Subject: Crop scouting robot for tomato greenhouses

Hello,

We are a young company that counts ripening tomatoes for growers. We need a greenhouse rail inspection robot that drives itself along the heating pipes between the rows, photographs the fruit on both sides in one pass, and crosses the concrete path to the next row. The first units must be with growers this season, and after that we plan 60 a year.

The pipes are 51 mm across at 550 mm centres and reach 80 °C. Their ends lie on the path. From there they climb onto stands, with changes of slope up to 2 in 100, and the ground beside them is never higher than the path. The crop leaves 900 mm of width, the path is 2 m wide and the doors are 2 m high. The pipe stands limit the robot to 200 kg.

It should do 0.5 m/s in the rows and 1 m/s on the path. The camera equipment weighs up to 5 kg. The lens must be within 50 mm of the truss's height, for trusses anywhere from 800 to 1,300 mm above the pipes. Our chargers are 48 V. Count on an average draw of 250 W and six hours between charges. Everything gets misted, so we need IP54.

People work in the same rows. The robot must stop before it hits anyone, with an emergency stop in reach at either end. A standing worker should be able to read the counts and steer it by hand. If it dies, one person must be able to push it out; allow for 300 N. The grower's own fitter should be able to change wheels and battery with hand tools.

A small sheet-metal and machine shop will build it. It has no moulds or press tools, and its deburring drum takes pieces up to 300 mm.

Regards

**Design reasoning**

**Two kinds of ground, one axle**

The robot needs a wheel for the pipes and a wheel for the concrete. Separate wheels that lower at the row's end would need actuators and a way to fail halfway. The pipe is 51 mm high where it lies on the path, so I put two wheels on one shaft: a 100 mm rail wheel above the pipe and a 200 mm floor wheel outside it. Their radii differ by 50 mm. As the robot rolls onto the pipes, the load passes from one tread to the other with a step of 1 mm.

The driven axle goes in the middle. Steering by the difference between left and right then turns the robot about its own centre. The bumper corners sweep a circle 1.70 m across, which fits the 2 m path. With the drive at the end rollers, 635 mm away, the same body would sweep 2.9 m.

A roller at each end guides it on the pipes. Each has two flanged nylon wheels on a through shaft, with 60° flanks that leave 6 mm of float each way. Four castors carry the ends on the path. Fully swung round, they pass a pipe that lies against a flange with only 3 mm to spare.

**Keeping the middle wheels pressed down**

With three rigid axles, a 2 in 100 kink under the middle would leave the drive 635 × 0.02 / 2 = 6.4 mm off the pipe. So each side's motor, chain and half shaft ride on a sprung arm, hinged 300 mm behind the axle, with 10 mm of wheel travel each way. The rail wheel sits 2 mm lower than the rollers at ride height, so a crest asks for 8.4 mm.

The spring is 5.1 N/mm and is squeezed from 149 to 80 mm, which gives 352 N. Through the levers of 410 and 300 mm that is 481 N at the wheel. The arm's own weight adds roughly 100 N, so I expect 480 to 680 N over the travel. At 200 kg, a 2% climb takes 39 N, rolling at 3% takes 59 N and a gentle start at 0.3 m/s² takes 60 N. The two wheels therefore need a friction of 158 / 960 = 0.16.

A servo of 1.27 N m through a 25:1 gearbox at 85% gives 27 N m, or 540 N at a rail wheel, so grip sets the limit. At 120 rpm the robot does 0.63 m/s on the pipes and 1.26 m/s on the floor. The geared motor is 250 mm long and there are only 238 mm between the robot's middle and the rail wheel, so it can't sit in line with the shaft. It lies behind the axle and drives an 08B chain. The 60 N m peak pulls 60 / 0.0305 = 1.97 kN, against 18 kN for the chain and 3.2 kN for the gearbox bearings. The chain clears the gearbox nose by 2.5 mm.

The half shaft is 25 mm C45 in two UCP205 blocks. With 680 N on the floor wheel, the outer bearing sees 680 × 280 / 130 = 1.46 kN of its 14 kN, and the shaft 680 × 150 / 1534 = 66 MPa. Packers of 15 mm lift the arm off the blocks; without them its plate would all but touch the chain.

**Frame and shell**

The frame is welded S235 tube, 40 × 40 × 2. If the middle wheels carry nothing, each side tube spans 1,270 mm between rollers. Even with half of 200 kg at its centre, the stress is 981 × 1270 / 4 / 3540 = 88 MPa. A folded self-supporting shell could save tubes, but its bearing seats would then depend on bends. In a frame they are set by one welding jig. The shell of 3 and 2 mm aluminium covers it, and its deck carries battery and drivers.

**Getting the lens to the truss**

Fixed cameras within 50 mm of every truss would mean one each 100 mm, so five a side and ten in all. I use two, back to back on one lift in a closed mast. A 16 × 5 ball screw and a size 15 rail carry them. The 0.32 N m motor gives 0.32 × 2π × 0.85 / 0.005 = 342 N. The 5 kg load with under 2 kg of carriage needs about 70 N. The motor's brake holds it, since a ball screw runs back.

The spine is a 100 × 40 aluminium box section. The ball nut sits in a bore 1 mm larger and is tightened with the carriage at the top, so that it finds the screw's line. This suits small numbers, but it relies on the fitter. The camera leads are 5 mm thick and run in an energy chain of 50 mm radius, ten diameters.

**People around it**

Two safety lidars stand on opposite corners and look 600 mm beyond the bumpers. Contact bumpers back them up at both ends. At 1 m/s, a reaction of 0.15 s uses 150 mm. The remaining 450 mm ask for 1.1 m/s², or 222 N at 200 kg, which is a friction of 0.23. From the full 1.26 m/s the same 600 mm would need 0.40, so I hold the path speed to 1 m/s until the stop is proven on wet concrete. In turns and at row ends the robot creeps at 0.15 m/s with short fields.

Stop buttons sit on the cabinet, the mast's rear and the hand pendant. They take torque off the drivers and drop the brakes. A small standby battery can release the travel brakes of a dead robot. The push handle is 40 × 3 tube; 300 N at its middle gives 300 × 410 / 4 / 3003 = 10 MPa.

**Making sixty a year**

With no moulds or press tools, the panels are laser cut, and bent where they need it: steel for the cabinet, aluminium for deck, hood and mast. The lift's blocks are milled, and shafts and nylon wheels turned. Motors, bearings, driven wheels, castors, battery and controls are bought. Small cut pieces that hands meet are tumbled. The exposed edges of most larger pieces are to get a 0.3 mm break on the router or mill, which isn't drawn in the model yet, but the cabinet's door opening and upper front edge and the skirts' rolled ends are deburred by hand before painting.

Cables come with their plugs on. The two trunks pass the deck through split frames and lie in open hoops below it, so they needn't be threaded. Thin leads to lidars, bumpers and monitor go through 16 mm holes.

The frame is welded and coated first, then takes bumpers, castors, rollers and the two arms, which are built on the bench. The shell drops over it. Mast, power electronics, cabinet and hood follow. For service, four screws free a wheel cover, and one end screw frees both wheels through an arch 220 mm wide. Six screws free the hood and two the battery strap.

**Check against the request**

- Pipes: 550 mm gauge met; 2 in 100 kinks met, 8.4 of 10 mm used. The rollers clear a pipe on the floor by 1 mm, so a weld bead or raised concrete there will be felt.
- Pipe heat: met by the rail treads, rated for 110 °C; nylon wheels to be tested on hot pipes.
- Width: met, 800 mm over screw heads. Path: 1.70 m fits the 2 m if the pipes' ends reach less than 0.3 m into it, which the buyer has still to confirm. Doors: met, 1.81 m to the antenna tips.
- Mass: 160 kg was my budget; a tally of the pieces comes nearer 179 kg, or 184 kg with the full 5 kg of camera equipment. Under 200 kg, to be weighed.
- Speed: met by the drive, 0.63 m/s in the rows and 1 m/s on the path. Grip on wet pipes to be tested.
- Camera height: met, 776 to 1,336 mm above the pipes before the limit switches trip. Both cameras share one height and the lift takes 5 s for 500 mm, so where neighbouring trusses differ much in height the robot must slow down or stop. There it misses the 0.5 m/s. Mast and lift can't be released until the buyer has said whether trusses above, next to or opposite each other differ by more than 100 mm in height; if they do, keeping the speed takes the ten fixed cameras, at a higher price and power draw. Their mounts, network ports and supply would have to be worked out; the model doesn't have them. Load of 5 kg: met by the lift; the cradles' knob clamps to be tested.
- Running time: 48 V × 40 Ah / 250 W = 7.7 h, met if the draw is right and the pack still gives 78% of its 1,920 Wh; how long it does has to be worked out. Chargers: the pack is 48 V too, but the buyer must say whether their end voltage suits LiFePO4, their current stays within 20 A and their plug fits the socket and its pilot contact.
- IP54: gaskets, foam tape and louvred filters are in place on cabinet and hood. The mast's foot has no seal to deck, shell or cover in the model yet, and the drive motors, lidars, bumpers, pipe sensors, tag reader, touch panel, joystick, pendant with its plug and socket, tower lamp and climate probe have no IP class specified. Both must be put right, then the whole tested.
- Stopping for people: to be tested. Stops at both ends: met, about 0.9 m up on the cabinet and 1.27 m up on the mast's rear.
- Reading and steering: met, with a leaning screen centred 950 mm above the floor, a joystick and a pendant.
- Pushing a dead robot: met by the handle's tube; the cabinet behind it and the force needed through the gearboxes to be tested.
- Wheels and battery with hand tools: met, though the wheels need a jack under the frame and the battery weighs 20 kg.
- Sixty a year without moulds or press tools: met. A door gasket in one piece would have to be cut on a steel-rule die, so it is laid from four lengths of self-adhesive foam strip, 12 mm wide and 10 mm thick. Their corner joints have to pass the IP54 test.
- First units this season: not shown; it needs a schedule with the suppliers' delivery times and the tests above.

design.py (build123d, millimetres) builds the pieces and their assembly, and ends with product, the parts list, where each made piece names the folder of its shop programs. Its other words: bodies: what moves as one, the first standing still; joins: how the copies of a body hold; joints: a tree, each at 0 in the pose drawn; stops: copies that meet at the end of a range; loops: pins that close a linkage; couples: gears, screws, belts and cables; rolls: how it runs on the floor; springs: their two ends; cables: drawn only; order: each copy with the way it comes from, and how far; show: about six seconds of the product at work; along: threaded on before the wire is fixed; bends: pressed aside as the other moves; yearly: how many are made in a year; spec: the ratings, loads, sizes and flows of such a product; drives: what moves each axis; tools: tool points with their payload; unit: two parts of one bought reducer or screw. Part 1 of 5:

FILE: design.py
"""Greenhouse pipe-rail inspection robot. X runs across, Y along the rails from the door to the mast, Z up."""

import math

from build123d import *


UP, DOWN, RIGHT, LEFT, BACK, FRONT = Vector(0, 0, 1), Vector(0, 0, -1), Vector(1, 0, 0), Vector(-1, 0, 0), Vector(0, 1, 0), Vector(0, -1, 0)
SIDES = (1, -1)
ON = (Align.CENTER, Align.CENTER, Align.MIN)
UNDER = (Align.CENTER, Align.CENTER, Align.MAX)

# Threads and fasteners
PITCH = {3: 0.5, 4: 0.7, 5: 0.8, 6: 1, 8: 1.25, 10: 1.5}
TAP_DRILL = {3: 2.5, 4: 3.3, 5: 4.2, 6: 5, 8: 6.8, 10: 8.5}
CLEAR = {3: 3.4, 4: 4.5, 5: 5.5, 6: 6.6, 8: 9, 10: 11}
CLINCH = {4: (5.4, 7.9, 2), 5: (6.4, 8.7, 2), 6: (8.7, 11, 4)}  # hole, body, height
STANDOFF_HOLE = {3: 4.2, 6: 8.7}
KEYS = {25: (8, 7, 4, 3.3), 16: (5, 5, 3, 2.3)}  # DIN 6885 by shaft: width, height, depth in shaft and in hub
PANEL_HOLE = 22.3  # IEC 60947 controls
SMALL_GROMMET, LEAD_D = 16, 5
ENTRY, ENTRY_HOLE, ENTRY_SCREW_X, ENTRY_ROOM, CABLE_WAY, CABLE_PITCH = (84, 60, 12), 42, 34, 4, 7.2, 10  # split cable entry frames
PIN_D, PIN_L = 4, 10  # spring pins
THIN, SHEET, THICK, HEAVY = 1.5, 2, 3, 4
COAT_GAP, FOAM_TAPE = 0.7, (1, 5)  # between two folded and powder-coated panels, and the tape that seals it
CLOSE_GAP = 0.2  # at a short, springy lip
LEAD_IN, PANE_ROOM = 0.5, 1.2
EDGE_BREAK = 0.3  # on the open cut edges of the large panels

# Running gear: pipes of 51 mm at 550 mm centres
GAUGE = 550
SHAFT_D, SHAFT_FIT = 25, 24.98  # h7
FLOOR_WHEEL_D, FLOOR_WHEEL_W, FLOOR_TRACK = 200, 50, 710
AXLE_Z = FLOOR_WHEEL_D / 2
ROLLER_D, ROLLER_Z = 120, 112  # the rollers pass 1 mm over a pipe that lies on the floor
FLOOR_RIM_D, FLOOR_DISH_D, FLOOR_WEB, FLOOR_BOSS_D, FLOOR_BOSS_L = 170, 156, 14, 50, 22
WEB_HOLE_D, WEB_HOLE_R, WEB_HOLES = 25, 52, 6
RAIL_WHEEL_D, RAIL_RIM_D, RAIL_WHEEL_W, RAIL_DISH_D, RAIL_HUB_L = 100, 70, 70, 58, 38
FLOOR_HUB_X = (FLOOR_TRACK - FLOOR_WHEEL_W) / 2 - FLOOR_BOSS_L
RAIL_HUB_X = FLOOR_HUB_X - RAIL_HUB_L
BLOCK_H, BLOCK_L, BLOCK_W, BLOCK_BOLTS, BLOCK_FOOT = 36.5, 140, 38, 105, 15  # pillow block UCP205
RING_D, RING_L, RING_SHORT, RING_GRUB = 33.7, 34.1, 14.3, 15.5
DRIVE_BLOCKS_X = (75, 205)
DRIVE_SHAFT_X, DRIVE_COLLAR_D = 12, 32
DRIVE_COLLAR = (DRIVE_BLOCKS_X[1] + RING_SHORT - DRIVE_SHAFT_X, RAIL_HUB_X - DRIVE_SHAFT_X)
DRIVE_SHAFT_L = FLOOR_HUB_X + FLOOR_BOSS_L + FLOOR_WEB - 1 - DRIVE_SHAFT_X
DRIVE_KEYS = ((15, 20), (DRIVE_COLLAR[1] + 21, 25), (DRIVE_SHAFT_L - 19, 25))  # middle and length: sprocket, rail wheel, floor wheel
END_WASHER_D, END_WASHER_T, END_THREAD = 36, 4, 18
ROLLER_Y, ROLLER_BAR_D, ROLLER_SHAFT_L, ROLLER_SHOULDER_X = 635, 28, 780, 290
ROLLER_TUBE_L, ROLLER_TUBE_WALL = 490, 2
FLANGE_D, FLANGE_ROOT_X, FLANGE_ANGLE, FLANGE_X = 150, 296, 60, 345  # the flanks leave 6 mm of float each way
FLANGE_CONE_X = (FLANGE_ROOT_X, FLANGE_ROOT_X + (FLANGE_D - ROLLER_D) / 2 / math.tan(math.radians(FLANGE_ANGLE)))
ROLLER_SEAT_D, ROLLER_SEAT_L, ROLLER_SPIGOT_L, ROLLER_DISH_D, ROLLER_BOSS_D = 117, 16, 15, 90, 38  # the boss turns clear of the pillow block's cast foot
ROLLER_SPIGOT_D = ROLLER_SEAT_D - 0.2
ROLLER_KEY = (320, 40)  # middle and length
CASTOR_X, CASTOR_Y, CASTOR_H, CASTOR_D, CASTOR_TRAIL = 362, 450, 85, 63, 20  # their sweep stays 3 mm outside a pipe that lies against a flange
CASTOR_PLATE, CASTOR_BOLTS, CASTOR_PLATE_T = (77, 60), (61.5, 44), 2.5

# Chain drive, 08B-1
CHAIN_PITCH, CHAIN_ROLLER, CHAIN_LINKS, TEETH, CHAIN_X = 12.7, 8.51, 40, 15, 35
CHAIN_PIN_D, CHAIN_PIN_L = 4.45, 17  # ISO 606; the connecting link's clip faces the sprockets' hubs, away from the gearbox
CHAIN_CENTRES = (CHAIN_LINKS - TEETH) / 2 * CHAIN_PITCH
SPROCKET_R = CHAIN_PITCH / 2 / math.sin(math.pi / TEETH)
SPROCKET_T, SPROCKET_OD, SPROCKET_HUB_D, SPROCKET_L, SPROCKET_GRUB_Z = 7.2, 66.2, 45, 28, 14
MOTOR_Y, MOTOR_Z, GEAR_RATIO = CHAIN_CENTRES, AXLE_Z, 25
GEARBOX_X, GEARBOX_SIZE, GEARBOX_L, GEARBOX_FLANGE, GEARBOX_PILOT, GEARBOX_NOSE, GEARBOX_PCD = 56, 60, 100, 70, 60, 10, 75
GEARBOX_SHAFT, GEARBOX_SHAFT_L, GEARBOX_KEY_Z = 16, 36, -29
MOTOR_L, MOTOR_CAP_L = 105, 45
MOTOR_BRACKET_T, MOTOR_BRACKET_W, MOTOR_BRACKET_REACH, MOTOR_PAD_X, TENSION_SLOT = 5, 150, 62, 95, 21
GUARD_X, GUARD_W, GUARD_FLANGE, GUARD_LINE = 27, 44, 28, ((-50, 80), (-27, 57), (187, 57), (210, 80))
GUARD_SLOT, GUARD_NOTCH = 30, (74, 67)  # the notch clears the gearbox's nose and screws: width and lower edge
GUARD_SCREWS = [(GUARD_X, y) for y in (GUARD_LINE[0][0] - 17, GUARD_LINE[-1][0] + 17)]

# Each drive rides on a sprung swing arm, with 10 mm of wheel travel each way
ARM_T, ARM_SWING, ARM_CORNER_R = 15, 2, 8
ARM_Z = AXLE_Z + BLOCK_H + ARM_T  # its underside; the bearings stand on packers of the same plate
ARM_TOP = ARM_Z + ARM_T
HINGE_Y, HINGE_X, HINGE_BAR, HINGE_SCREWS_X, HINGE_PINS_X, HINGE_THREAD = 300, (100, 280), 20, (135, 245), (155, 225), 19
HINGE_Z = ARM_Z - HINGE_BAR / 2
ARM_LINE = ((4, -80), (180, -80), (250, -136), (301, -136), (301, -84), (228, -45), (228, 200), (HINGE_X[1], 260), (HINGE_X[1], 315), (HINGE_X[0], 315), (HINGE_X[0], 255), (4, 240))
ARM_WINDOWS = (((140, 12), (80, 114)), ((155, 180), (80, 170)))  # middle and size
HINGE_BUSH, HINGE_SHOULDER, HINGE_PLAY = (12, 14, 9, 20, 1), 16, 0.5  # bore, outside, length, flange and its thickness
LUG_T, LUG_R, LUG_W, LUG_SADDLE = 8, 16, 60, 30
SPRING_AT, SPRING_HOLE, SPRING_PAD = (275, -110), 20, (115, 65, 5)
SPRING_WIRE, SPRING_OD, SPRING_COILS, SPRING_FREE, SPRING_L = 4, 44, 8, 149, 80  # 5.1 N/mm: with the arm's weight, 480 to 680 N on the wheel
SPRING_TOP = ARM_TOP + SPRING_L
SPRING_GUIDE_D, SPRING_STEM_D, SPRING_TRAVEL = 33, 16, 15  # the guide's shoulder and the washer under its stem end the travel
SPRING_GUIDE_L = SPRING_L + ARM_T + SPRING_TRAVEL

# Frame
TUBE, TUBE_WALL, TUBE_R, VENT_D = 40, 2, 3, 6
PAD_T, CASTOR_PAD, POST_L = 10, (60, 78, 8), 67
FRAME_Z = ROLLER_Z + BLOCK_H + PAD_T + POST_L
FRAME_TOP = FRAME_Z + TUBE
SIDE_TUBE_X, SIDE_TUBE_L = 370, 1400  # the shell drops over it with 3 mm to spare
CROSS_TUBE_L = 2 * SIDE_TUBE_X - TUBE
CASTOR_POST_L = FRAME_Z - CASTOR_H - CASTOR_PAD[2]
END_TUBE_Y = 665
CABINET_TUBES_Y, SPRING_TUBE_Y, BATTERY_TUBES_Y, MAST_TUBES_Y = (-END_TUBE_Y, -480), -160, (100, HINGE_Y), (545, END_TUBE_Y)
CABINET_BOLT_X, DECK_BOLT_X, MAST_BOLT_X = 160, 205, 82
BOLT_ROWS = ((CABINET_BOLT_X, CABINET_TUBES_Y), (DECK_BOLT_X, BATTERY_TUBES_Y), (MAST_BOLT_X, MAST_TUBES_Y))
BOSS_D, BOSS_THREAD = 18, 24  # tapped bosses of h11 bar, welded into both walls of a tube
HANGER_Z, SENSOR_HANGER, READER_HANGER = 90, (34, 38, 45), (60, 90, 165)  # width, reach of the foot and height
HOOP, HOOP_GAP, HOOP_X, HOOPS_Y = (54, 20, 42), 20, 145, (CABINET_TUBES_Y[1], SPRING_TUBE_Y, *BATTERY_TUBES_Y, MAST_TUBES_Y[0])  # the cable trunks are laid in through the gaps
PIPE_SENSOR_D, PIPE_SENSOR_HOLE, PIPE_SENSOR_Y, READER_Y, READER_SCREWS = 18, 18.5, 22, 52, 20

# Chassis shell and bumpers
CHASSIS_W, CHASSIS_L, CORNER_R = 790, 1500, 50
DECK = FRAME_TOP + THICK
SIDE_SKIRT_H, END_SKIRT_H = 172, 115
WHEEL_ARCH, WHEEL_COVER, WHEEL_COVER_SCREWS = (220, 116), (264, 128), [(x, z) for x in (-122, 122) for z in (16, 112)]  # up from the skirt's edge
BUMPER_W, BUMPER_H, BUMPER_D, BUMPER_R, BUMPER_Y, BUMPER_Z = 755, 62, 40, 70, 745, 119
CARRIER_W, CARRIER_H, CARRIER_ARM, CARRIER_ARM_X, BUMPER_SCREWS_X = 680, 56, 120, 200, (-300, -100, 100, 300)
BUMPER_LEAD_X = 60
STRIP_DEPTH, STRIP = 13, (4, 8)  # the contact strip follows the bumper round its corners
LIDAR_X, LIDAR_Y, LIDAR_D, LIDAR_BASE_H, LIDAR_H = 285, -690, 60, 26, 62
LIDAR_SCREWS = [(-15, -18), (15, -18)]
ROOF_W, ROOF_L, ROOF_LIP, ROOF_H, ROOF_POST_W, ROOF_POST_Y, ROOF_FOOT = 116, 88, 13, 80, 60, 40, 30
ROOF_SCREWS, LIDAR_GROMMET_Y, LIDAR_LEAD_Z = [(-20, 61), (20, 61)], 90, 22
SCAN_SLOT, SCAN_Z, SCAN_NECK = 16, 45, 22  # each lidar looks along its own flank through its post
TRUNK_X, TRUNK_Z, CABINET_GROMMET_Y, HOOD_GROMMET_Y, MAST_GROMMET = 150, 205, -535, -55, (0, 605)  # the two cable trunks under the deck
CABINET_GROMMETS, HOOD_GROMMETS = [[(s * TRUNK_X, y) for s in SIDES] for y in (CABINET_GROMMET_Y, HOOD_GROMMET_Y)]
ENTRIES = [*CABINET_GROMMETS, *HOOD_GROMMETS, MAST_GROMMET]
ENTRY_SCREWS = [(x + s * ENTRY_SCREW_X, y) for x, y in ENTRIES for s in SIDES]
CHASSIS_BOX_Y, JUNCTION_BOX, BOX_SOCKETS = -340, (60, 70, 30), (-22.5, -7.5, 7.5, 22.5)

# Hood and what it covers
HOOD_W, HOOD_Y, HOOD_L = 500, -399, 912
HOOD_LINE = ((HOOD_L, 0), (HOOD_L, 229), (105, 365), (60, 365), (0, 290), (0, 0))
HOOD_SCREWS_Y, HOOD_SCREW_Z, HOOD_SLOT = (56, 456, 856), 17, 10
HOOD_GAP, HOOD_SEAL, HOOD_SEAL_Z = 1.5, (2, 8), 4  # foam tape round an upstand
UPSTAND = (HOOD_W - 2 * (SHEET + HOOD_GAP), HOOD_L - 2 * (SHEET + HOOD_GAP), 28)
HOOD_RAIL_FOOT = 20
GRILLE_AT, GRILLE, GRILLE_SCREWS, GRILLE_WINDOW, GRILLE_SLOTS = (605, 92), (310, 100, 6), (290, 80), (264, 70), (84, 90, 3, 9)  # slots: length, pitch, columns and rows
LOUVRE_GAP, LOUVRE_PITCH = 4, 7
BATTERY, BATTERY_Y, BATTERY_FEET, TRAY_H, TRAY_SCREWS = (360, 300, 190), 240, 5, 30, (240, 200)
BATTERY_POSTS, BATTERY_POST_Z = {"minus": -28, "plus": 80, "charge": 162}, 160
BATTERY_HANDLE, BATTERY_HANDLE_Y = (130, 16, 38, 8), 100  # length, width, height and wall
TRAY = (BATTERY[0] + 2 * SHEET + 1, BATTERY[1] + 2 * SHEET + 1)
STRAP_W, STRAP_FOOT, STRAP_SCREW_X = 40, 34, 205
DRIVER_PLATE, DRIVER_PLATE_Y, DRIVER_FOOT, DRIVER_SCREWS = (360, 270, 16), -230, 24, (388, 220)
EAR, EAR_T = 6, 2  # from a case to its screws, and the thickness of its flange
SERVO_DRIVER, LIFT_DRIVER, CONTACTOR, FUSE, BUS_BLOCK = (130, 80, 35), (100, 60, 30), (50, 50, 65), (60, 30, 35), (80, 36, 36)
PRECHARGE, BRAKE_RELAY, RELEASE_BATTERY = (50, 30, 25), (90, 50, 40), (110, 55, 40)
DRIVER_LAYOUT = [("Servo driver", SERVO_DRIVER, -95, 85), ("Servo driver", SERVO_DRIVER, 95, 85), ("Lift driver", LIFT_DRIVER, -110, -95),
                 ("Contactor", CONTACTOR, 15, -100), ("Main fuse", FUSE, 125, -100), ("Bus block", BUS_BLOCK, 0, -20), ("Precharge module", PRECHARGE, 125, -45)]
DECK_LAYOUT = [("Brake relay", BRAKE_RELAY, 0, 20), ("Release battery", RELEASE_BATTERY, -140, 35), ("Charge fuse", FUSE, 162, 35)]

# Cabinet, from the middle of its lower front edge
CABINET_W, CABINET_D, CABINET_H, CABINET_Y, CHEEK_H, CHEEK_RUN = 445, 300, 585, -705, 22, 45
FLOOR_OPENING, FLOOR_OPENING_Y = (270, 205), 172
DOOR_W, DOOR_H, DOOR_D, DOOR_Z, DOOR_GAP = 400, 454, 18, 267, 3
PIVOT_X, PIVOT_Y, PIVOT_HOLE = -193, 9, 4.3
DOOR_FRAME, DOOR_OPENING = (413, DOOR_H + 2 * DOOR_GAP + 2 * THIN, 24.5), (372, 426)
DOOR_RECESS, DOOR_SWING = SHEET + DOOR_FRAME[2], 90
STAY_Z, STAY_W, STAY_PIN, STAY_PLAY, STAY_BRACKET_W, STAY_LUG_H, STAY_EDGE = 72, 18, (8, 4), 0.4, 60, 27, 10
STAY_LUG, STAY_POST = Vector(-63, 21, STAY_Z), Vector(10, 50, STAY_Z)  # the stay's pins on the door and in the cabinet
STAY_REACH = ((STAY_LUG - (PIVOT_X, PIVOT_Y)).rotate(Axis.Z, -DOOR_SWING) + (PIVOT_X, PIVOT_Y) - STAY_POST).length
DOOR_SEAL, DOOR_TAPE = (404, 457), (12, 10)  # four foam strips that butt at the corners: size over all, and the strip's width and thickness
PANEL, PANEL_CUT_OUT, PANEL_Y, PANEL_SCREEN = (204, 145, 6), (192, 138), 115, (152, 87, 6)  # 7 inch touch panel, with its standard cut-out
PANEL_GASKET_T, PANEL_SEAT = 2, 1.4  # free and squeezed, under the touch panel, the fans and the battery gauge
FAN_GASKET_RIM, GAUGE_GASKET_RIM = 5, 2
PANEL_CLAMP_X, PANEL_SLOT = 60, (10, 3, 3, -16)  # length, depth, height and level of the slots for its clamps
LATCH_AT, LATCH_PLATE, LATCH_OFFSET = (139, -19), (30, 88), 18
LATCH_HOLE, LATCH_HOLE_FLATS, LATCH_FLATS = 22.5, 20.2, 19.9  # double-D cut-out for quarter-turn latches, and the flats of the housing
CAP_LIP, CAP_SCREWS_Y, CAP_SCREW_Z = 24, (55, 245), CABINET_H - 14
CAP = (CABINET_W - 2 * SHEET - 2 * COAT_GAP, CABINET_D - 2 * SHEET - 2 * COAT_GAP)
CONTROLS_Y, CONTROL_PITCH, GAUGE_CUT_OUT, MONITOR_GROMMET = -70, 80, (45, 22), (110, 120)
HANDLE_D, HANDLE_WALL = 40, 3
HANDLE_L, HANDLE_Y, HANDLE_Z = 410, -50, 543
HANDLE_EAR_T, HANDLE_EAR_H, HANDLE_EAR_R, HANDLE_SCREWS_Z, HANDLE_THREAD = 10, 76, 24, (-24, 9), 14
FAN, FAN_T, FANS_AT, FAN_CUT_OUT = 80, 25, {1: (238, 505), -1: (170, 130)}, 92  # snap-in filter fans
FAN_FRONT, FAN_FILTER_T, FAN_GUARD_T, GRILLE_FILTER = (105, 5), 12, 1.6, (274, 80, 5)
PENDANT_AT, PENDANT_TILT, PENDANT, PENDANT_DROP = (160, 452), 18, (60, 125, 32), 32
PENDANT_MAGNET, PENDANT_MAGNETS_Y = (25, 5), (-30, -85)
POCKET, PENDANT_GLAND_Z = (PENDANT[0] + 2 * THIN + 2, PENDANT[1] + THIN, 10), 19
HOLDER_W, HOLDER_LEG, HOLDER_SLOPE, HOLDER_SCREWS = 50, 40, 140, [(-13, 26), (13, 26)]
PEG_AT, PEG_D, PEG_L, PEG_RIM_D, PEG_RIM, PEG_WASHER = (65, 415), 90, 19, 104, 3, (6.4, 18, 1.6)
SOCKET_AT, SOCKET_HOLE = (145, 86), 16.2  # GX16
ISOLATOR_AT, CHARGE_AT, RELEASE_AT = (200, 230), (215, 150), (60, 520)
ISOLATOR_FLANGE, ISOLATOR_BODY, ISOLATOR_HOLE, ISOLATOR_SCREWS, ISOLATOR_STUDS = (68, 8), (55, 50), 40, 54, (30, 14)
PLATE, PLATE_Z, PLATE_SCREWS, PLATE_STANDOFF = (380, 420), DOOR_Z, (280, 394), 12
COMPUTER, ROUTER, CONVERTER = (170, 110, 55), (70, 90, 28), (70, 70, 32)
PLATE_LAYOUT = [("Computer", COMPUTER, -50, 135), ("Router", ROUTER, 100, 125), ("Converter 12 V", CONVERTER, 90, -10)]
BOARD, BOARD_AT, BOARD_HOLE_D, BOARD_STANDOFF = (140, 90, 1.6), (-60, -10), 3.2, 12
BOARD_HOLES = [(x, y) for x in (-65, 0, 65) for y in (-40, 40)]
BOARD_PORTS = {"CAN": (-52, -1), "bus": (-34, -1), "supply": (-17, -1), "field": (18, -1), "outputs": (46, -1), "panel": (-42, 1), "computer": (-18, 1), "controls": (30, 1)}  # x, and which long edge
DIN_L, DIN_Y, DIN_SCREWS_X = 280, -145, (-130, 130)  # EN 60715 rail 35 x 7.5
DIN_LAYOUT = {"Circuit breaker": -108, "Converter 24 V": -68, "Safety relay": -20, "Terminal strip": 65}
DUCT, DUCT_X, DUCT_SCREWS_Y = (30, 380, 40), 172, (-150, 150)

# Monitor
MONITOR_CASE, MONITOR_WINDOW, MONITOR_LEAN, MONITOR_AT = (340, 196, 32), (318, 174), 35, (190, 604.5)  # lower front edge
MONITOR, MONITOR_SCREEN, VESA, MONITOR_LEAD = (322, 186), (296, 166), 75, (110, -40)  # VESA 75
MONITOR_LIP, MONITOR_SCREWS_Y, MONITOR_SCREW_Z = 22, (-60, 60), -19
STAND_W, STAND_RISE, STAND_FOOT, STAND_SCREWS = 140, 155, 64, [(x, y) for x in (-45, 45) for y in (24, 52)]
LEAN = math.radians(MONITOR_LEAN)
STAND_Y = MONITOR_AT[0] + MONITOR_CASE[2] / math.cos(LEAN) - (MONITOR_AT[1] - CABINET_H) * math.tan(LEAN)

# Mast, from the middle of its lower front edge
MAST_W, MAST_D, MAST_Y, MAST_H = 250, 200, 520, 1248
MAST_FOOT_T, GUSSET_T, GUSSET, GUSSET_FOOT, GUSSET_SLOT, GUSSET_BOLTS_Z = 8, 5, (170, 200, 36), 52, 15, (50, 170)
MAST_SCREW_X, MAST_SCREWS_Z = 41, (1190, 1058, 858, 658, 458)
WINDOW_AT, WINDOW, PANE = (123, 840), (86, 680), (106, 700, 3)
FILL_LAMP_Y, FILL_LAMP_SLOT, FILL_LAMP = 24, (16, 640), (26, 660, 12)  # each lamp shines through a slot of its own
COVER_LIP, COVER_SCREW_Y, COVER_SCREWS_Z, MAST_STOP_Z, PROBE_Z = 20, 188, (60, 440, 820, 1200), 1000, 230
MAST_CAP_W, MAST_CAP_SCREWS_Y, MAST_CAP_SCREW_Z = MAST_W + 2 * COAT_GAP, (50, 150), 1246
MAST_CAP_OUT = SHEET + COAT_GAP
MAST_CAP_LINE = ((MAST_D + MAST_CAP_OUT, 1236), (MAST_D + MAST_CAP_OUT, 1339), (68 - MAST_CAP_OUT, 1339), (-MAST_CAP_OUT, 1271), (-MAST_CAP_OUT, 1236))
MAST_TOP = MAST_CAP_LINE[1][1]
LAMP_Y, LAMP_D, LAMP_BASE_H, LAMP_TIER, LAMP_CAP_H, ANTENNA_X, ANTENNA_H, ANTENNA_HOLE = 120, 48, 71, 38, 16, 100, 205, 6.5

# Camera lift, from the spine's rear face and the deck
SPINE_W, SPINE_D, SPINE_WALL, SPINE_L = 100, 40, 6, 1240
STROKE, SCREW_Y, SCREW_D, SCREW_LEAD, SCREW_Z, SCREW_L = 600, 60, 16, 5, 490, 730
CARRIAGE_Z = 840
GUIDE_L, GUIDE_PITCH, GUIDE_H, GUIDE_BOLTS = 680, 60, 28, 26  # profile rail 15
GUIDE_SCREWS_Z = [CARRIAGE_Z + (k - 5.5) * GUIDE_PITCH for k in range(12)]
GUIDE_W, GUIDE_PINS_Z, GUIDE_PIN_RISE = 15, (CARRIAGE_Z - 300, CARRIAGE_Z + 300), 3.5  # the rail is pushed against two pins
SUPPORT_W, SUPPORT_NOSE, SUPPORT_R, SUPPORT_SCREW_X, SUPPORT_THREAD, ACCESS_D = 70, 28, 12, 20, 14, 12
FOOT_BLOCK_T, SUPPORT_T, LIFT_MOTOR_Z = 20, 12, 409
SUPPORTS_Z = (LIFT_MOTOR_Z + SUPPORT_T / 2, SCREW_Z - FOOT_BLOCK_T / 2, SCREW_Z + SCREW_L + SUPPORT_T / 2)
FIXED_BEARING, FREE_BEARING, BEARING_LIP_D = (12, 17.1, 28, 8), (10, 15.1, 26, 8), 24  # 6001 and 6000: bore, inner ring, outside, width
CIRCLIP_GROOVE, CIRCLIP_T = (9.6, 1.1), 1  # DIN 471 for a 10 mm shaft
RETAINER_D, NUT_PCD, NUT_D, BLOCK_THREAD, SLEEVE_D, SLEEVE_BORE, SLEEVE_L = 50, 38, 28, 12, 16, 12.2, 7
SLIP = 0.04  # a bored seat over a bought pilot
NUT_BORE = NUT_D + 1  # the ball nut floats on its screws, which are tightened with the carriage at the top of its stroke
LIFT_MOTOR, LIFT_MOTOR_PILOT, LIFT_MOTOR_PCD, COUPLING_Z = (40, 120), 30, 46, 423
BUFFER_AT, BUFFER_H, LIMITS_AT, LIMIT_SCREWS, MAST_BOX_Z = (26, -28), 15, [(-36, 525), (-36, 1185)], 17, 245
COMB, COMB_SCREWS, CLIP_H = (232, 75), [(-25, 0), (25, 0)], 6
RISERS = {"antenna": (110, 8, 4, RIGHT), "camera": (96, 16, 5, FRONT), "stop": (80, 16, 5, FRONT), "lamp": (64, 15, 5, FRONT)}  # place in the comb, diameter, and the way out of it
LIMIT_LEAD_Y, LIMIT_CLIPS_Z = -12, (500, 780, 1050)
DRAG_CHAIN, DRAG_CHAIN_R, DRAG_CHAIN_Y, DRAG_END_L, DRAG_END_SCREWS = (15, 26), 50, 138, 36, (8, 26)  # it hangs behind the lift; its leads bend at ten diameters
DRAG_FACE_X, DRAG_TOP_Z, DRAG_FOOT_Z = DRAG_CHAIN_R - DRAG_CHAIN[0] / 2, 1218, -20  # the upper faces of its fixed end and, from the carriage, of its moving end
CARRIAGE_PLATE, CARRIAGE_PLATE_Z = (172, 100, 8), 15
NUT_BLOCK, NUT_BLOCK_Z, NUT_BLOCK_SCREWS = (72, 48, 30), 35, (58, 14)
AIM, AIM_PIN_R, CAMERA_LEAD_HOLE = 90, 13, 17
AIM_X, CRADLE_W, CRADLE_REACH, CRADLE_L, CAMERA, CAMERA_Y, CAMERA_SCREWS = 66, 40, 19, 86, (40, 72, 25), 46, 45


# Modelling aids


def at(x, y, z, way=UP, across=None):
    """A place whose z axis points along way."""
    return Location(Plane((x, y, z), across or (BACK if abs(way.X) > 0.5 else RIGHT), way))


def grid(a, b):
    return [(x, y) for x in (-a / 2, a / 2) for y in (-b / 2, b / 2)]


def ring(d, count=4, start=45):
    return [(d / 2 * math.cos(math.radians(start + 360 * k / count)), d / 2 * math.sin(math.radians(start + 360 * k / count))) for k in range(count)]


def holes(d, places, depth):
    with Locations(*places):
        Hole(d / 2, depth)


def blind_threads(d, places, depth):
    """Tapped holes, drilled three pitches deeper than their thread."""
    with Locations(*places):
        Cylinder(d / 2, depth, align=UNDER, mode=Mode.SUBTRACT)
        Cylinder(TAP_DRILL[d] / 2, depth + 3 * PITCH[d], align=UNDER, mode=Mode.SUBTRACT)


def lead_in(d, way=UP):
    """The chamfer at the mouth of a bore at the origin."""
    with Locations(at(0, 0, 0, way)):
        Cone(d / 2, d / 2 + LEAD_IN, LEAD_IN, align=UNDER, mode=Mode.SUBTRACT)


def folded(plane, points, t, radius=None):
    """The section of a bent sheet: one face runs through the points, the metal lies to its left, and bends have an inside radius of t, unless one is given."""
    p = [Vector(*q) for q in points]
    ways = [(b - a).normalized() for a, b in zip(p, p[1:])]
    lefts = [Vector(-w.Y, w.X) for w in ways]
    with BuildSketch(plane) as section:
        with BuildLine():
            for shift in (0, t):
                here = p[0] + lefts[0] * shift
                for corner, w0, w1, l0, l1 in zip(p[1:], ways, ways[1:], lefts, lefts[1:]):
                    turn = math.atan2(w0.cross(w1).Z, w0.dot(w1))
                    setback = ((radius or t) + (t if turn > 0 else 0)) * math.tan(abs(turn) / 2)
                    start, end = corner - w0 * setback + l0 * shift, corner + w1 * setback + l1 * shift
                    Line(here, start)
                    TangentArc(start, end, tangent=w0)
                    here = end
                Line(here, p[-1] + lefts[-1] * shift)
            Line(p[0], p[0] + lefts[0] * t)
            Line(p[-1], p[-1] + lefts[-1] * t)
        make_face()
    return section.sketch


def tray(length, width, depth, t, open_back=False):
    """A folded tray: its outer face lies on z = 0 and its flanges point down, with a square relief in each corner."""
    bend, corner = 2 * t, t + 0.3  # on door, door frame, cap and monitor case the reliefs are filled with seam sealer
    back = [(width / 2 - bend, 0)] if open_back else [(width / 2, -depth), (width / 2, 0)]
    with BuildPart() as pan:
        extrude(folded(Plane.XZ, [(length / 2, -depth), (length / 2, 0), (-length / 2, 0), (-length / 2, -depth)], t), width / 2 - bend, both=True)
        extrude(folded(Plane.YZ, [*back, (-width / 2, 0), (-width / 2, -depth)], t), length / 2 - bend, both=True)
        with Locations(*[(s * (length - t) / 2, 0, -depth) for s in SIDES]):
            Box(t, width - 2 * corner, depth - bend, align=ON)
        with Locations(*[(0, s * (width - t) / 2, -depth) for s in SIDES[open_back:]]):
            Box(length - 2 * corner, t, depth - bend, align=ON)
    return pan.part


def turned(profile):
    """The half section (r, z) of a round piece, to be revolved about z."""
    with BuildSketch(Plane.XZ) as section:
        with BuildLine():
            Polyline(*profile, close=True)
        make_face()
    return section.sketch


def slab(length, width, radius, plane=Plane.XY):
    with BuildSketch(plane) as outline:
        RectangleRounded(length, width, radius)
    return outline.sketch


def slot(length, width, plane):
    with BuildSketch(plane) as outline:
        SlotOverall(length, width)
    return outline.sketch


def hexagon(flats, plane=Plane.XY):
    with BuildSketch(plane) as outline:
        RegularPolygon(flats / 2, 6, major_radius=False)
    return outline.sketch


def shaft_keyway(d, z, length):
    width, _, depth, _ = KEYS[d]
    extrude(slot(length, width, Plane((d / 2 - depth, 0, z), UP, RIGHT)), depth + 1, mode=Mode.SUBTRACT)


def hub_keyway(d):
    width, _, _, depth = KEYS[d]
    Box(d / 2 + depth, width, 400, align=(Align.MIN, Align.CENTER, Align.CENTER), mode=Mode.SUBTRACT)


def case_screws(size, x=0, y=0):
    return [(x + s * (size[0] / 2 + EAR), y) for s in SIDES]


def layout_screws(layout):
    return [p for _, size, x, y in layout for p in case_screws(size, x, y)]


# Frame


def frame_tube(length, bosses=()):
    """Square tube along z; the holes for its bosses pass both x walls."""
    with BuildPart() as tube:
        with BuildSketch():
            RectangleRounded(TUBE, TUBE, TUBE_R)
            RectangleRounded(TUBE - 2 * TUBE_WALL, TUBE - 2 * TUBE_WALL, TUBE_R - TUBE_WALL, mode=Mode.SUBTRACT)
        extrude(amount=length / 2, both=True)
        for z in bosses:
            holes(BOSS_D, [at(TUBE / 2, 0, z, RIGHT)], TUBE)
    return tube.part


def make_side_tube():
    return frame_tube(SIDE_TUBE_L)


def make_cross_tube():
    with BuildPart() as tube:
        add(frame_tube(CROSS_TUBE_L))
        holes(VENT_D, [at(TUBE / 2, 0, 0, RIGHT)], 2 * TUBE_WALL)
    return tube.part


def make_cabinet_tube():
    return frame_tube(CROSS_TUBE_L, [s * CABINET_BOLT_X for s in SIDES])


def make_battery_tube():
    return frame_tube(CROSS_TUBE_L, [s * DECK_BOLT_X for s in SIDES])


def make_mast_tube():
    return frame_tube(CROSS_TUBE_L, [s * MAST_BOLT_X for s in SIDES])


def make_frame_boss():
    """Flush with the tube, so that the deck is clamped on it."""
    with BuildPart() as boss:
        Cylinder(BOSS_D / 2, TUBE, align=UNDER)
        blind_threads(10, [(0, 0)], BOSS_THREAD)
    return boss.part


def make_bearing_post():
    return frame_tube(POST_L)


def make_castor_post():
    return frame_tube(CASTOR_POST_L)


def make_bearing_pad():
    with BuildPart() as pad:
        extrude(slab(TUBE, BLOCK_L, 3), PAD_T)
        holes(10, [(0, s * BLOCK_BOLTS / 2, PAD_T) for s in SIDES], PAD_T)
        holes(PAD_T, [(0, 0, PAD_T)], PAD_T)  # drains the post
    return pad.part


def make_castor_pad():
    width, length, t = CASTOR_PAD
    with BuildPart() as pad:
        extrude(slab(width, length, 5), t)
        holes(6, [(x, y, t) for y, x in grid(*CASTOR_BOLTS)], t)
        holes(t, [(SIDE_TUBE_X - CASTOR_X, 0, t)], t)  # drains the post
    return pad.part


def make_hinge_lug():
    """A saddle under a cross tube; the origin is on the arm's hinge."""
    seat, half, jaw = FRAME_Z - HINGE_Z, LUG_W / 2, TUBE / 2 + 0.25
    with BuildPart() as lug:
        with BuildSketch() as outline:
            Polygon((-LUG_R, -LUG_R), (LUG_R, -LUG_R), (LUG_R, LUG_R), (half, seat), (half, seat + LUG_SADDLE), (jaw, seat + LUG_SADDLE), (jaw, seat),
                    (-jaw, seat), (-jaw, seat + LUG_SADDLE), (-half, seat + LUG_SADDLE), (-half, seat), (-LUG_R, LUG_R), align=None)
            fillet(outline.vertices().group_by(Axis.Y)[0], LUG_R - 2)
        extrude(amount=-LUG_T)
        Hole(HINGE_BUSH[1] / 2)
    return lug.part


def make_spring_pad():
    """It lies in the corner of a cross tube and a side tube; the origin is on the spring's axis."""
    width, depth, t = SPRING_PAD
    x, y = SIDE_TUBE_X - TUBE / 2 - SPRING_AT[0], SPRING_TUBE_Y + TUBE / 2 - SPRING_AT[1]
    with BuildPart() as pad:
        with BuildSketch():
            Polygon((x - width, y), (x, y), (x, y + depth), (x - width + 25, y + depth), (x - width, y + depth - 25), align=None)
        extrude(amount=t / 2, both=True)
        Hole(CLEAR[8] / 2)
    return pad.part


def make_bumper_carrier():
    top, reach = FRAME_Z - BUMPER_Z, BUMPER_Y - END_TUBE_Y + 10
    with BuildPart() as carrier:
        extrude(slab(CARRIER_W, CARRIER_H, 5, Plane.XZ), -HEAVY)
        for s in SIDES:
            extrude(folded(Plane.YZ.offset(s * CARRIER_ARM_X), [(reach, top), (0, top), (0, 0)], HEAVY), CARRIER_ARM / 2, both=True)
        holes(CLEAR[6], [at(x, 0, 0, FRONT) for x in BUMPER_SCREWS_X], HEAVY)
        holes(SMALL_GROMMET, [at(BUMPER_LEAD_X, 0, 0, FRONT)], HEAVY)
    return carrier.part


def hanger(width, reach, height):
    """An angle that hangs from the frame; its foot points along -y."""
    with BuildPart() as angle:
        extrude(folded(Plane.YZ, [(-reach, 0), (0, 0), (0, height)], HEAVY), width / 2, both=True)
        fillet(angle.edges().filter_by(Axis.Z).group_by(Axis.Y)[0], 5)
    return angle.part


def make_sensor_hanger():
    with BuildPart() as angle:
        add(hanger(*SENSOR_HANGER))
        holes(PIPE_SENSOR_HOLE, [(0, -PIPE_SENSOR_Y, 0)], HEAVY)
    return angle.part


def make_reader_hanger():
    with BuildPart() as angle:
        add(hanger(*READER_HANGER))
        holes(CLEAR[4], [(0, s * READER_SCREWS - READER_Y, 0) for s in SIDES], HEAVY)
    return angle.part


def make_cable_hoop():
    width, depth, drop = HOOP
    with BuildPart() as hoop:
        extrude(folded(Plane.XZ, [(width / 2, 0), (width / 2, -drop), (-width / 2, -drop), (-width / 2, -HOOP_GAP)], SHEET), depth / 2, both=True)
    return hoop.part


# Running gear


def swing_arm_holes():
    """The drilled holes by diameter: threads for the bearings, the motor and the guard, then the hinge bar's screws and pins."""
    pairs = [*[(x, 0) for x in DRIVE_BLOCKS_X], (MOTOR_PAD_X, MOTOR_Y)]
    return {10: [(x, y + s * BLOCK_BOLTS / 2) for x, y in pairs for s in SIDES], 5: GUARD_SCREWS,
            CLEAR[8]: [(x, HINGE_Y) for x in HINGE_SCREWS_X], PIN_D: [(x, HINGE_Y) for x in HINGE_PINS_X]}


def make_swing_arm():
    """Drawn for the right side, from the middle of the axle line; turned over, it serves the left."""
    with BuildPart() as arm:
        with BuildSketch() as outline:
            Polygon(*ARM_LINE, align=None)
            fillet(outline.vertices(), ARM_CORNER_R)
            for middle, size in ARM_WINDOWS:
                with Locations(middle):
                    RectangleRounded(*size, 2 * ARM_CORNER_R, mode=Mode.SUBTRACT)
        extrude(amount=ARM_T / 2, both=True)
        for d, points in {SPRING_HOLE: [SPRING_AT], **swing_arm_holes()}.items():
            holes(d, points, ARM_T)
    return arm.part


def make_bearing_packer():
    with BuildPart() as packer:
        extrude(slab(BLOCK_W, BLOCK_L, 5), ARM_T)
        holes(CLEAR[10], [(0, s * BLOCK_BOLTS / 2) for s in SIDES], ARM_T)
    return packer.part


def make_hinge_bar():
    """Square bar along z, which counts from the robot's middle; its +x face lies on the arm."""
    start, end = HINGE_X
    with BuildPart() as bar:
        with Locations((0, 0, start)):
            Box(HINGE_BAR, HINGE_BAR, end - start, align=ON)
        blind_threads(10, [at(0, 0, start, DOWN), at(0, 0, end)], HINGE_THREAD)
        holes(8, [at(0, 0, z, RIGHT) for z in HINGE_SCREWS_X], HINGE_BAR)
        holes(PIN_D, [at(0, 0, z, RIGHT) for z in HINGE_PINS_X], HINGE_BAR)
    return bar.part


def spring_guide_outline():
    """From the top, which lies on z = 0, to the end of the stem."""
    guide, stem, shoulder, end = SPRING_GUIDE_D / 2, SPRING_STEM_D / 2, SPRING_TRAVEL - SPRING_L, -SPRING_GUIDE_L
    return [(guide - 0.5, 0), (guide, -0.5), (guide, shoulder + 1), (guide - 1, shoulder), (stem, shoulder), (stem, end + 0.5), (stem - 0.5, end)]


def make_spring_guide():
    with BuildPart() as guide:
        revolve(turned([(0, 0), *spring_guide_outline(), (0, -SPRING_GUIDE_L)]), Axis.Z)
        blind_threads(8, [at(0, 0, 0), at(0, 0, -SPRING_GUIDE_L, DOWN)], END_THREAD + 1)
    return guide.part


def make_arm_spring():
    return make_ring(SPRING_OD - 2 * SPRING_WIRE, SPRING_OD, SPRING_L)


def drive_shaft_outline():
    r, collar, (a, b), end = SHAFT_FIT / 2, DRIVE_COLLAR_D / 2, DRIVE_COLLAR, DRIVE_SHAFT_L
    return [(r - 1, 0), (r, 1), (r, a), (collar, a), (collar, b), (r, b), (r, end - 1), (r - 1, end)]


def make_drive_shaft():
    end = DRIVE_SHAFT_L
    with BuildPart() as shaft:
        revolve(turned([(0, 0), *drive_shaft_outline(), (0, end)]), Axis.Z)
        for z, length in DRIVE_KEYS:
            shaft_keyway(SHAFT_D, z, length)
        blind_threads(8, [(0, 0, end)], END_THREAD)
    return shaft.part


def make_end_washer():
    with BuildPart() as washer:
        Cylinder(END_WASHER_D / 2, END_WASHER_T, align=ON)
        Hole(CLEAR[8] / 2)
    return washer.part


def roller_journal():
    r, bar, shoulder, end = SHAFT_FIT / 2, ROLLER_BAR_D / 2, ROLLER_SHOULDER_X, ROLLER_SHAFT_L / 2
    return [(bar, shoulder), (r, shoulder), (r, end - 1), (r - 1, end)]


def make_roller_shaft():
    half = [*roller_journal(), (0, ROLLER_SHAFT_L / 2)]
    with BuildPart() as shaft:
        revolve(turned([(x, -z) for x, z in half[::-1]] + half), Axis.Z)
        for s in SIDES:
            shaft_keyway(SHAFT_D, s * ROLLER_KEY[0], ROLLER_KEY[1])
    return shaft.part


def flanged_wheel_outline():
    """The outside from the spigot to the boss, and the inside back again; z = 0 is the face on the shaft's shoulder."""
    spigot, tread, flange, boss, bore, dish = [d / 2 for d in (ROLLER_SPIGOT_D, ROLLER_D, FLANGE_D, ROLLER_BOSS_D, SHAFT_D, ROLLER_DISH_D)]
    tube, end = ROLLER_TUBE_L / 2, SIDE_TUBE_X - RING_SHORT
    start = tube - ROLLER_SPIGOT_L
    points = [(spigot - 1, start), (spigot, start + 1), (spigot, tube), (tread, tube), (tread, FLANGE_CONE_X[0]), (flange, FLANGE_CONE_X[1]),
              (flange, FLANGE_X - 1), (flange - 1, FLANGE_X), (boss, FLANGE_X), (boss, end)]
    outside = [(r, x - ROLLER_SHOULDER_X) for r, x in points]
    return outside, [(bore, outside[-1][1]), (bore, 0.5), (bore + 0.5, 0), (dish, 0), (dish, outside[0][1])]


def make_flanged_wheel():
    with BuildPart() as wheel:
        revolve(turned(sum(flanged_wheel_outline(), [])), Axis.Z)
        hub_keyway(SHAFT_D)
    return wheel.part


def make_roller_tube():
    with BuildPart() as tube:
        Cylinder(ROLLER_D / 2, ROLLER_TUBE_L)
        Hole(ROLLER_D / 2 - ROLLER_TUBE_WALL)
        holes(ROLLER_SEAT_D, [(0, 0, s * ROLLER_TUBE_L / 2) for s in SIDES], ROLLER_SEAT_L)
    return tube.part


def make_motor_bracket():
    """The origin is on the motor's axis, in the face that the gearbox seats on."""
    t, top, half, cheek = MOTOR_BRACKET_T, ARM_Z - MOTOR_Z, MOTOR_BRACKET_W / 2, GEARBOX_FLANGE / 2 + 5
    with BuildPart() as bracket:
        extrude(folded(Plane.XZ, [(MOTOR_BRACKET_REACH, top), (-t, top), (-t, -cheek)], t), half, both=True)
        with BuildSketch(Plane.YZ):
            Polygon((-cheek, -cheek), (cheek, -cheek), (half, 15), (half, top), (-half, top), (-half, 15), align=None)
        extrude(amount=MOTOR_BRACKET_REACH, both=True, mode=Mode.INTERSECT)
        holes(GEARBOX_PILOT + 0.3, [at(0, 0, 0, RIGHT)], t)
        holes(CLEAR[5], [at(0, y, z, RIGHT) for y, z in ring(GEARBOX_PCD)], t)
        for s in SIDES:  # slots tension the chain
            extrude(slot(TENSION_SLOT, CLEAR[10], Plane((MOTOR_PAD_X - GEARBOX_X, s * BLOCK_BOLTS / 2, top), BACK, UP)), -t, mode=Mode.SUBTRACT)
    return bracket.part


def make_chain_guard():
    """Its flanges lie on z = 0, against the arm."""
    line = [(y, z - ARM_Z) for y, z in GUARD_LINE]
    front, rear = line[0][0], line[-1][0]
    with BuildPart() as guard:
        extrude(folded(Plane.YZ, [(rear + GUARD_FLANGE, 0), (rear, 0), *line[::-1], (front, 0), (front - GUARD_FLANGE, 0)], THIN), GUARD_W / 2, both=True)
        holes(CLEAR[5], [(0, y) for _, y in GUARD_SCREWS], THIN)
    return guard.part


def make_guard_side():
    """Its x is the chassis's y, and its y the height."""
    front, rear, top, (width, sill) = GUARD_LINE[0][0], GUARD_LINE[-1][0], ARM_Z - 2 * THIN, GUARD_NOTCH
    with BuildPart() as side:
        with BuildSketch() as outline:
            Polygon(*GUARD_LINE, (rear, top), (front, top), align=None)
            fillet(outline.vertices(), THIN)
            with Locations((0, top)):
                SlotCenterToCenter(2 * (top - AXLE_Z), GUARD_SLOT, rotation=90, mode=Mode.SUBTRACT)
            with Locations((MOTOR_Y, top)):
                RectangleRounded(width, 2 * (top - sill), 3, mode=Mode.SUBTRACT)
        extrude(amount=THIN / 2, both=True)
    return side.part


# Chassis shell


def lidar_points(points):
    """Places about both lidars, which stand on opposite corners."""
    return [(s * (LIDAR_X + x), s * (LIDAR_Y + y)) for s in SIDES for x, y in points]


def make_deck():
    with BuildPart() as deck:
        with BuildSketch():
            RectangleRounded(CHASSIS_W, CHASSIS_L, CORNER_R)
            for d, points in (
                (CLEAR[10] + 1, [(s * x, y) for x, ys in BOLT_ROWS for y in ys for s in SIDES]),
                (SMALL_GROMMET, lidar_points([(0, LIDAR_GROMMET_Y)])),
                (CLEAR[3], lidar_points(LIDAR_SCREWS)),
                (CLINCH[6][0], [(x, BATTERY_Y + y) for x, y in [*grid(*TRAY_SCREWS), (STRAP_SCREW_X, 0), (-STRAP_SCREW_X, 0)]]),
                (CLINCH[5][0], [*lidar_points(ROOF_SCREWS), *[(x, DRIVER_PLATE_Y + y) for x, y in grid(*DRIVER_SCREWS)]]),
                (CLINCH[4][0], [*case_screws(JUNCTION_BOX, 0, CHASSIS_BOX_Y), *layout_screws(DECK_LAYOUT), *ENTRY_SCREWS]),
            ):
                with Locations(*points):
                    Circle(d / 2, mode=Mode.SUBTRACT)
            with Locations(*ENTRIES):  # the largest plug passes these
                RectangleRounded(ENTRY_HOLE, ENTRY_HOLE, 5, mode=Mode.SUBTRACT)
        extrude(amount=THICK)
    return deck.part


def skirt(length, height):
    """A strip along x with its outer face on y = 0; each end is rolled half way round the corner."""
    x, reach = length / 2 - CORNER_R, 2 * CORNER_R
    with BuildPart() as strip:
        with BuildSketch():
            with Locations((0, reach)):
                RectangleRounded(length, 2 * reach, CORNER_R)
                RectangleRounded(length - 2 * SHEET, 2 * reach - 2 * SHEET, CORNER_R - SHEET, mode=Mode.SUBTRACT)
            Polygon((-x, CORNER_R), (-x - reach, -CORNER_R), (x + reach, -CORNER_R), (x, CORNER_R), align=None, mode=Mode.INTERSECT)
        extrude(amount=-height)
    return strip.part


def make_end_skirt():
    return skirt(CHASSIS_W, END_SKIRT_H)


def make_side_skirt():
    """Both wheels slide off their shaft through its arch."""
    width, height = WHEEL_ARCH
    with BuildPart() as side:
        add(skirt(CHASSIS_L, SIDE_SKIRT_H))
        extrude(slab(width, 2 * height, 30, Plane.XZ.shift_origin((0, 0, -SIDE_SKIRT_H))), -SHEET, mode=Mode.SUBTRACT)
        holes(CLINCH[5][0], [at(x, 0, z - SIDE_SKIRT_H, FRONT) for x, z in WHEEL_COVER_SCREWS], SHEET)
    return side.part


def make_wheel_cover():
    width, height = WHEEL_COVER
    with BuildPart() as cover:
        extrude(slab(width, height, 6, Plane.XY.shift_origin((0, height / 2))), SHEET)
        holes(CLEAR[5], WHEEL_COVER_SCREWS, SHEET)
    return cover.part


def make_lidar_roof():
    return tray(ROOF_W, ROOF_L, ROOF_LIP, SHEET, open_back=True)

def make_lidar_post():
    """The origin lies under the lidar's axis."""
    back, top = ROOF_POST_Y + HEAVY, ROOF_H - SHEET
    with BuildPart() as post:
        extrude(folded(Plane.YZ, [(back + ROOF_FOOT, HEAVY), (back, HEAVY), (back, top), (0, top)], HEAVY), ROOF_POST_W / 2, both=True)
        holes(CLEAR[5], ROOF_SCREWS, HEAVY)
        holes(SMALL_GROMMET, [at(0, back, LIDAR_LEAD_Z, BACK)], HEAVY)
        extrude(slab(2 * (ROOF_POST_W - SCAN_NECK), SCAN_SLOT, 4, Plane((ROOF_POST_W / 2, back, SCAN_Z), RIGHT, FRONT)), HEAVY, mode=Mode.SUBTRACT)
    return post.part


# Hood, battery and driver plate


def side_plate(line, t):
    """The plate that closes a folded cover of that section; its x is the cover's y, and its y the height."""
    with BuildSketch() as plate:
        Polygon(*line, align=None)
        fillet(plate.vertices().filter_by(lambda v: v.Y > line[0][1] + 1), 2 * t)
    return plate.sketch


def make_hood_top():
    with BuildPart() as hood:
        extrude(folded(Plane.YZ, HOOD_LINE, SHEET), HOOD_W / 2 - SHEET, both=True)
    return hood.part


def make_hood_side():
    with BuildPart() as side:
        extrude(side_plate(HOOD_LINE, SHEET), SHEET)
        extrude(slab(*GRILLE_WINDOW, 5, Plane.XY.shift_origin(GRILLE_AT)), SHEET, mode=Mode.SUBTRACT)
        holes(CLINCH[4][0], [(GRILLE_AT[0] + x, GRILLE_AT[1] + y) for x, y in grid(*GRILLE_SCREWS)], SHEET)
        for y in HOOD_SCREWS_Y:
            extrude(slot(HOOD_SLOT, CLEAR[5] + 0.5, Plane.XY.shift_origin((y, HOOD_SCREW_Z))), SHEET, mode=Mode.SUBTRACT)
    return side.part


def make_hood_rail():
    length, foot, height = UPSTAND[1] - 2 * SHEET, HOOD_RAIL_FOOT, UPSTAND[2]
    with BuildPart() as rail:
        extrude(folded(Plane.XZ, [(-foot, 0), (0, 0), (0, height)], SHEET), length / 2, both=True)
        holes(CLINCH[5][0], [at(0, y - HOOD_L / 2, HOOD_SCREW_Z, RIGHT) for y in HOOD_SCREWS_Y], SHEET)
    return rail.part


def make_hood_sill():
    """It closes the upstand across the ends of the rails."""
    with BuildPart() as sill:
        Box(UPSTAND[0], UPSTAND[2], SHEET, align=(Align.CENTER, Align.MIN, Align.MAX))
    return sill.part


def make_battery_tray():
    with BuildPart() as pan:
        add(tray(*TRAY, TRAY_H, SHEET))
        holes(CLEAR[6], grid(*TRAY_SCREWS), SHEET)
    return pan.part


def hat(half, height, foot):
    """The section of a hat over half a width and a height, standing on z = 0."""
    return folded(Plane.XZ, [(-half - foot, 0), (-half, 0), (-half, height), (half, height), (half, 0), (half + foot, 0)], SHEET)


def make_battery_strap():
    with BuildPart() as strap:
        extrude(hat(TRAY[0] / 2 + 0.5, SHEET + BATTERY_FEET + BATTERY[2], STRAP_FOOT), STRAP_W / 2, both=True)
        holes(CLEAR[6], [(s * STRAP_SCREW_X, 0) for s in SIDES], SHEET)
    return strap.part


def make_driver_plate():
    width, length, height = DRIVER_PLATE
    with BuildPart() as plate:
        extrude(hat(width / 2 - SHEET, height - SHEET, DRIVER_FOOT + SHEET), length / 2, both=True)
        holes(CLEAR[5], grid(*DRIVER_SCREWS), SHEET)
        holes(CLINCH[4][0], [(*p, height) for p in layout_screws(DRIVER_LAYOUT)], SHEET)
    return plate.part


# Cabinet


def wall(side, y, z, inside=False):
    """A place on a side wall of the cabinet, pointing away from that face."""
    return at(side * (CABINET_W / 2 - SHEET * inside), y, z, RIGHT * (-side if inside else side))


def make_cabinet_shell():
    half, top = CABINET_W / 2, CABINET_H
    with BuildPart() as shell:
        extrude(folded(Plane.XY, [(-half, CABINET_D), (-half, 0), (half, 0), (half, CABINET_D)], SHEET), top)
        with BuildSketch(Plane.YZ.offset(half - SHEET), Plane.YZ.offset(-half)) as cheek:  # the cheeks shield the controls
            Polygon((10, top), (CABINET_D, top), (CABINET_D, top + CHEEK_H), (CHEEK_RUN, top + CHEEK_H), align=None)
            fillet(cheek.vertices().group_by(Axis.Y)[-1], 10)
        extrude(amount=SHEET)
        extrude(slab(DOOR_W + 2 * DOOR_GAP, DOOR_H + 2 * DOOR_GAP, 2, Plane.XZ.shift_origin((0, 0, DOOR_Z))), -SHEET, mode=Mode.SUBTRACT)
        holes(CLEAR[6], [at(s * (HANDLE_L + HANDLE_EAR_T) / 2, 0, HANDLE_Z + z, FRONT) for s in SIDES for z in HANDLE_SCREWS_Z], SHEET)
        for s, (y, z) in FANS_AT.items():
            extrude(slab(FAN_CUT_OUT, FAN_CUT_OUT, 1, Plane(wall(s, y, z))), -SHEET, mode=Mode.SUBTRACT)
        holes(CLEAR[4], [wall(s, y, CAP_SCREW_Z) for s in SIDES for y in CAP_SCREWS_Y], SHEET)
        holes(CLINCH[4][0], [wall(1, PENDANT_AT[0] + y, PENDANT_AT[1] + z) for y, z in HOLDER_SCREWS], SHEET)
        holes(CLINCH[6][0], [wall(1, *PEG_AT)], SHEET)
        holes(SOCKET_HOLE, [wall(1, *SOCKET_AT)], SHEET)
        holes(PANEL_HOLE, [wall(1, *RELEASE_AT), wall(1, *CHARGE_AT)], SHEET)
        holes(ISOLATOR_HOLE, [wall(1, *ISOLATOR_AT)], SHEET)
        holes(CLEAR[4], [wall(1, ISOLATOR_AT[0] + y, ISOLATOR_AT[1] + z) for y, z in grid(ISOLATOR_SCREWS, ISOLATOR_SCREWS)], SHEET)
    return shell.part


def make_cabinet_back():
    with BuildPart() as back:
        with Locations((0, CABINET_D - SHEET / 2)):
            Box(CABINET_W - 2 * SHEET, SHEET, CABINET_H, align=ON)
        holes(STANDOFF_HOLE[6], [at(x, CABINET_D, PLATE_Z + z, BACK) for x, z in grid(*PLATE_SCREWS)], SHEET)
    return back.part


def make_cabinet_floor():
    """A frame that is sealed to the deck; it lifts off over the cable entries."""
    with BuildPart() as floor:
        extrude(slab(CABINET_W - 2 * SHEET, CABINET_D - 2 * SHEET, 3, Plane.XY.shift_origin((0, CABINET_D / 2))), HEAVY)
        holes(CLEAR[10], [(s * CABINET_BOLT_X, y - CABINET_Y) for s in SIDES for y in CABINET_TUBES_Y], HEAVY)
        with BuildSketch():
            with Locations((0, FLOOR_OPENING_Y)):
                RectangleRounded(*FLOOR_OPENING, 10)
            with Locations((0, CABINET_GROMMET_Y - CABINET_Y)):
                RectangleRounded(2 * (TRUNK_X + ENTRY_ROOM) + ENTRY[0], ENTRY[1] + 2 * ENTRY_ROOM, 4)
        extrude(amount=HEAVY, mode=Mode.SUBTRACT)
        extrude(slot(26, 10, Plane((PIVOT_X, PIVOT_Y - 8, 0), BACK, UP)), HEAVY, mode=Mode.SUBTRACT)  # lets the lower pivot screw in
    return floor.part


def make_door_frame():
    with BuildPart() as frame:
        add(tray(*DOOR_FRAME, THIN))
        extrude(slab(*DOOR_OPENING, 6), -THIN, mode=Mode.SUBTRACT)
        holes(CLINCH[5][0], [at(PIVOT_X, s * DOOR_FRAME[1] / 2, PIVOT_Y - DOOR_RECESS, BACK) for s in SIDES], THIN)
    return frame.part


def make_door():
    with BuildPart() as door:
        add(tray(DOOR_W, DOOR_H, DOOR_D, SHEET))
        extrude(slab(*PANEL_CUT_OUT, 1, Plane.XY.shift_origin((0, PANEL_Y))), -SHEET, mode=Mode.SUBTRACT)
        with BuildSketch(Plane.XY.shift_origin(LATCH_AT)):  # the flats keep the latch's housing from turning
            Circle(LATCH_HOLE / 2)
            Rectangle(LATCH_HOLE_FLATS, DOOR_H, mode=Mode.INTERSECT)
        extrude(amount=-SHEET, mode=Mode.SUBTRACT)
        holes(PIVOT_HOLE, [at(PIVOT_X, s * DOOR_H / 2, -PIVOT_Y, BACK) for s in SIDES], SHEET)
    return door.part


def stay_bracket(height, offset):
    """An angle under a pin of the door stay; the origin is in its hole, and its upright leg lies that far in front."""
    with BuildPart() as angle:
        extrude(folded(Plane.YZ, [(STAY_EDGE, 0), (-offset, 0), (-offset, -height)], HEAVY), STAY_BRACKET_W / 2, both=True)
        fillet(angle.edges().filter_by(Axis.Z).group_by(Axis.Y)[-1], 5)
        holes(CLEAR[6], [(0, 0)], HEAVY)
    return angle.part


def make_stay_lug():
    return stay_bracket(STAY_LUG_H, STAY_LUG.Y - SHEET)


def make_stay_post():
    return stay_bracket(STAY_Z - HEAVY, STAY_POST.Y - DOOR_RECESS)


def make_door_stay():
    """The end of its slot stops the door."""
    bore, start, end = STAY_PIN[0] + STAY_PLAY, (STAY_POST - STAY_LUG).length - 5, STAY_REACH - STAY_PLAY / 2
    with BuildPart() as stay:
        with BuildSketch():
            with Locations((end / 2, 0)):
                SlotCenterToCenter(end, STAY_W)
            with Locations(((start + end) / 2, 0)):
                SlotCenterToCenter(end - start, bore, mode=Mode.SUBTRACT)
            Circle(bore / 2, mode=Mode.SUBTRACT)
        extrude(amount=THICK)
    return stay.part


def make_cabinet_cap():
    with BuildPart() as cap:
        add(tray(*CAP, CAP_LIP, SHEET))
        holes(PANEL_HOLE, [(k * CONTROL_PITCH, CONTROLS_Y) for k in (-2, -1, 1, 2)], SHEET)
        with Locations((0, CONTROLS_Y)):
            Box(*GAUGE_CUT_OUT, 2 * SHEET, mode=Mode.SUBTRACT)
        holes(SMALL_GROMMET, [MONITOR_GROMMET], SHEET)
        holes(CLEAR[5], [(x, STAND_Y + y - CABINET_D / 2) for x, y in STAND_SCREWS], SHEET)
        holes(CLINCH[4][0], [at(s * CAP[0] / 2, y - CABINET_D / 2, CAP_SCREW_Z - CABINET_H, RIGHT) for s in SIDES for y in CAP_SCREWS_Y], SHEET)
    return cap.part


def mounting_plate_nuts():
    return layout_screws(PLATE_LAYOUT) + [(x, DIN_Y) for x in DIN_SCREWS_X] + [(s * DUCT_X, y) for s in SIDES for y in DUCT_SCREWS_Y]


def make_mounting_plate():
    with BuildPart() as plate:
        extrude(slab(*PLATE, 5), -SHEET)
        holes(CLEAR[6], grid(*PLATE_SCREWS), SHEET)
        holes(CLINCH[4][0], mounting_plate_nuts(), SHEET)
        holes(STANDOFF_HOLE[3], [(BOARD_AT[0] + x, BOARD_AT[1] + y) for x, y in BOARD_HOLES], SHEET)
    return plate.part


def make_controller_board():
    with BuildPart() as board:
        Box(*BOARD, align=ON)
        holes(BOARD_HOLE_D, BOARD_HOLES, BOARD[2])
    return board.part
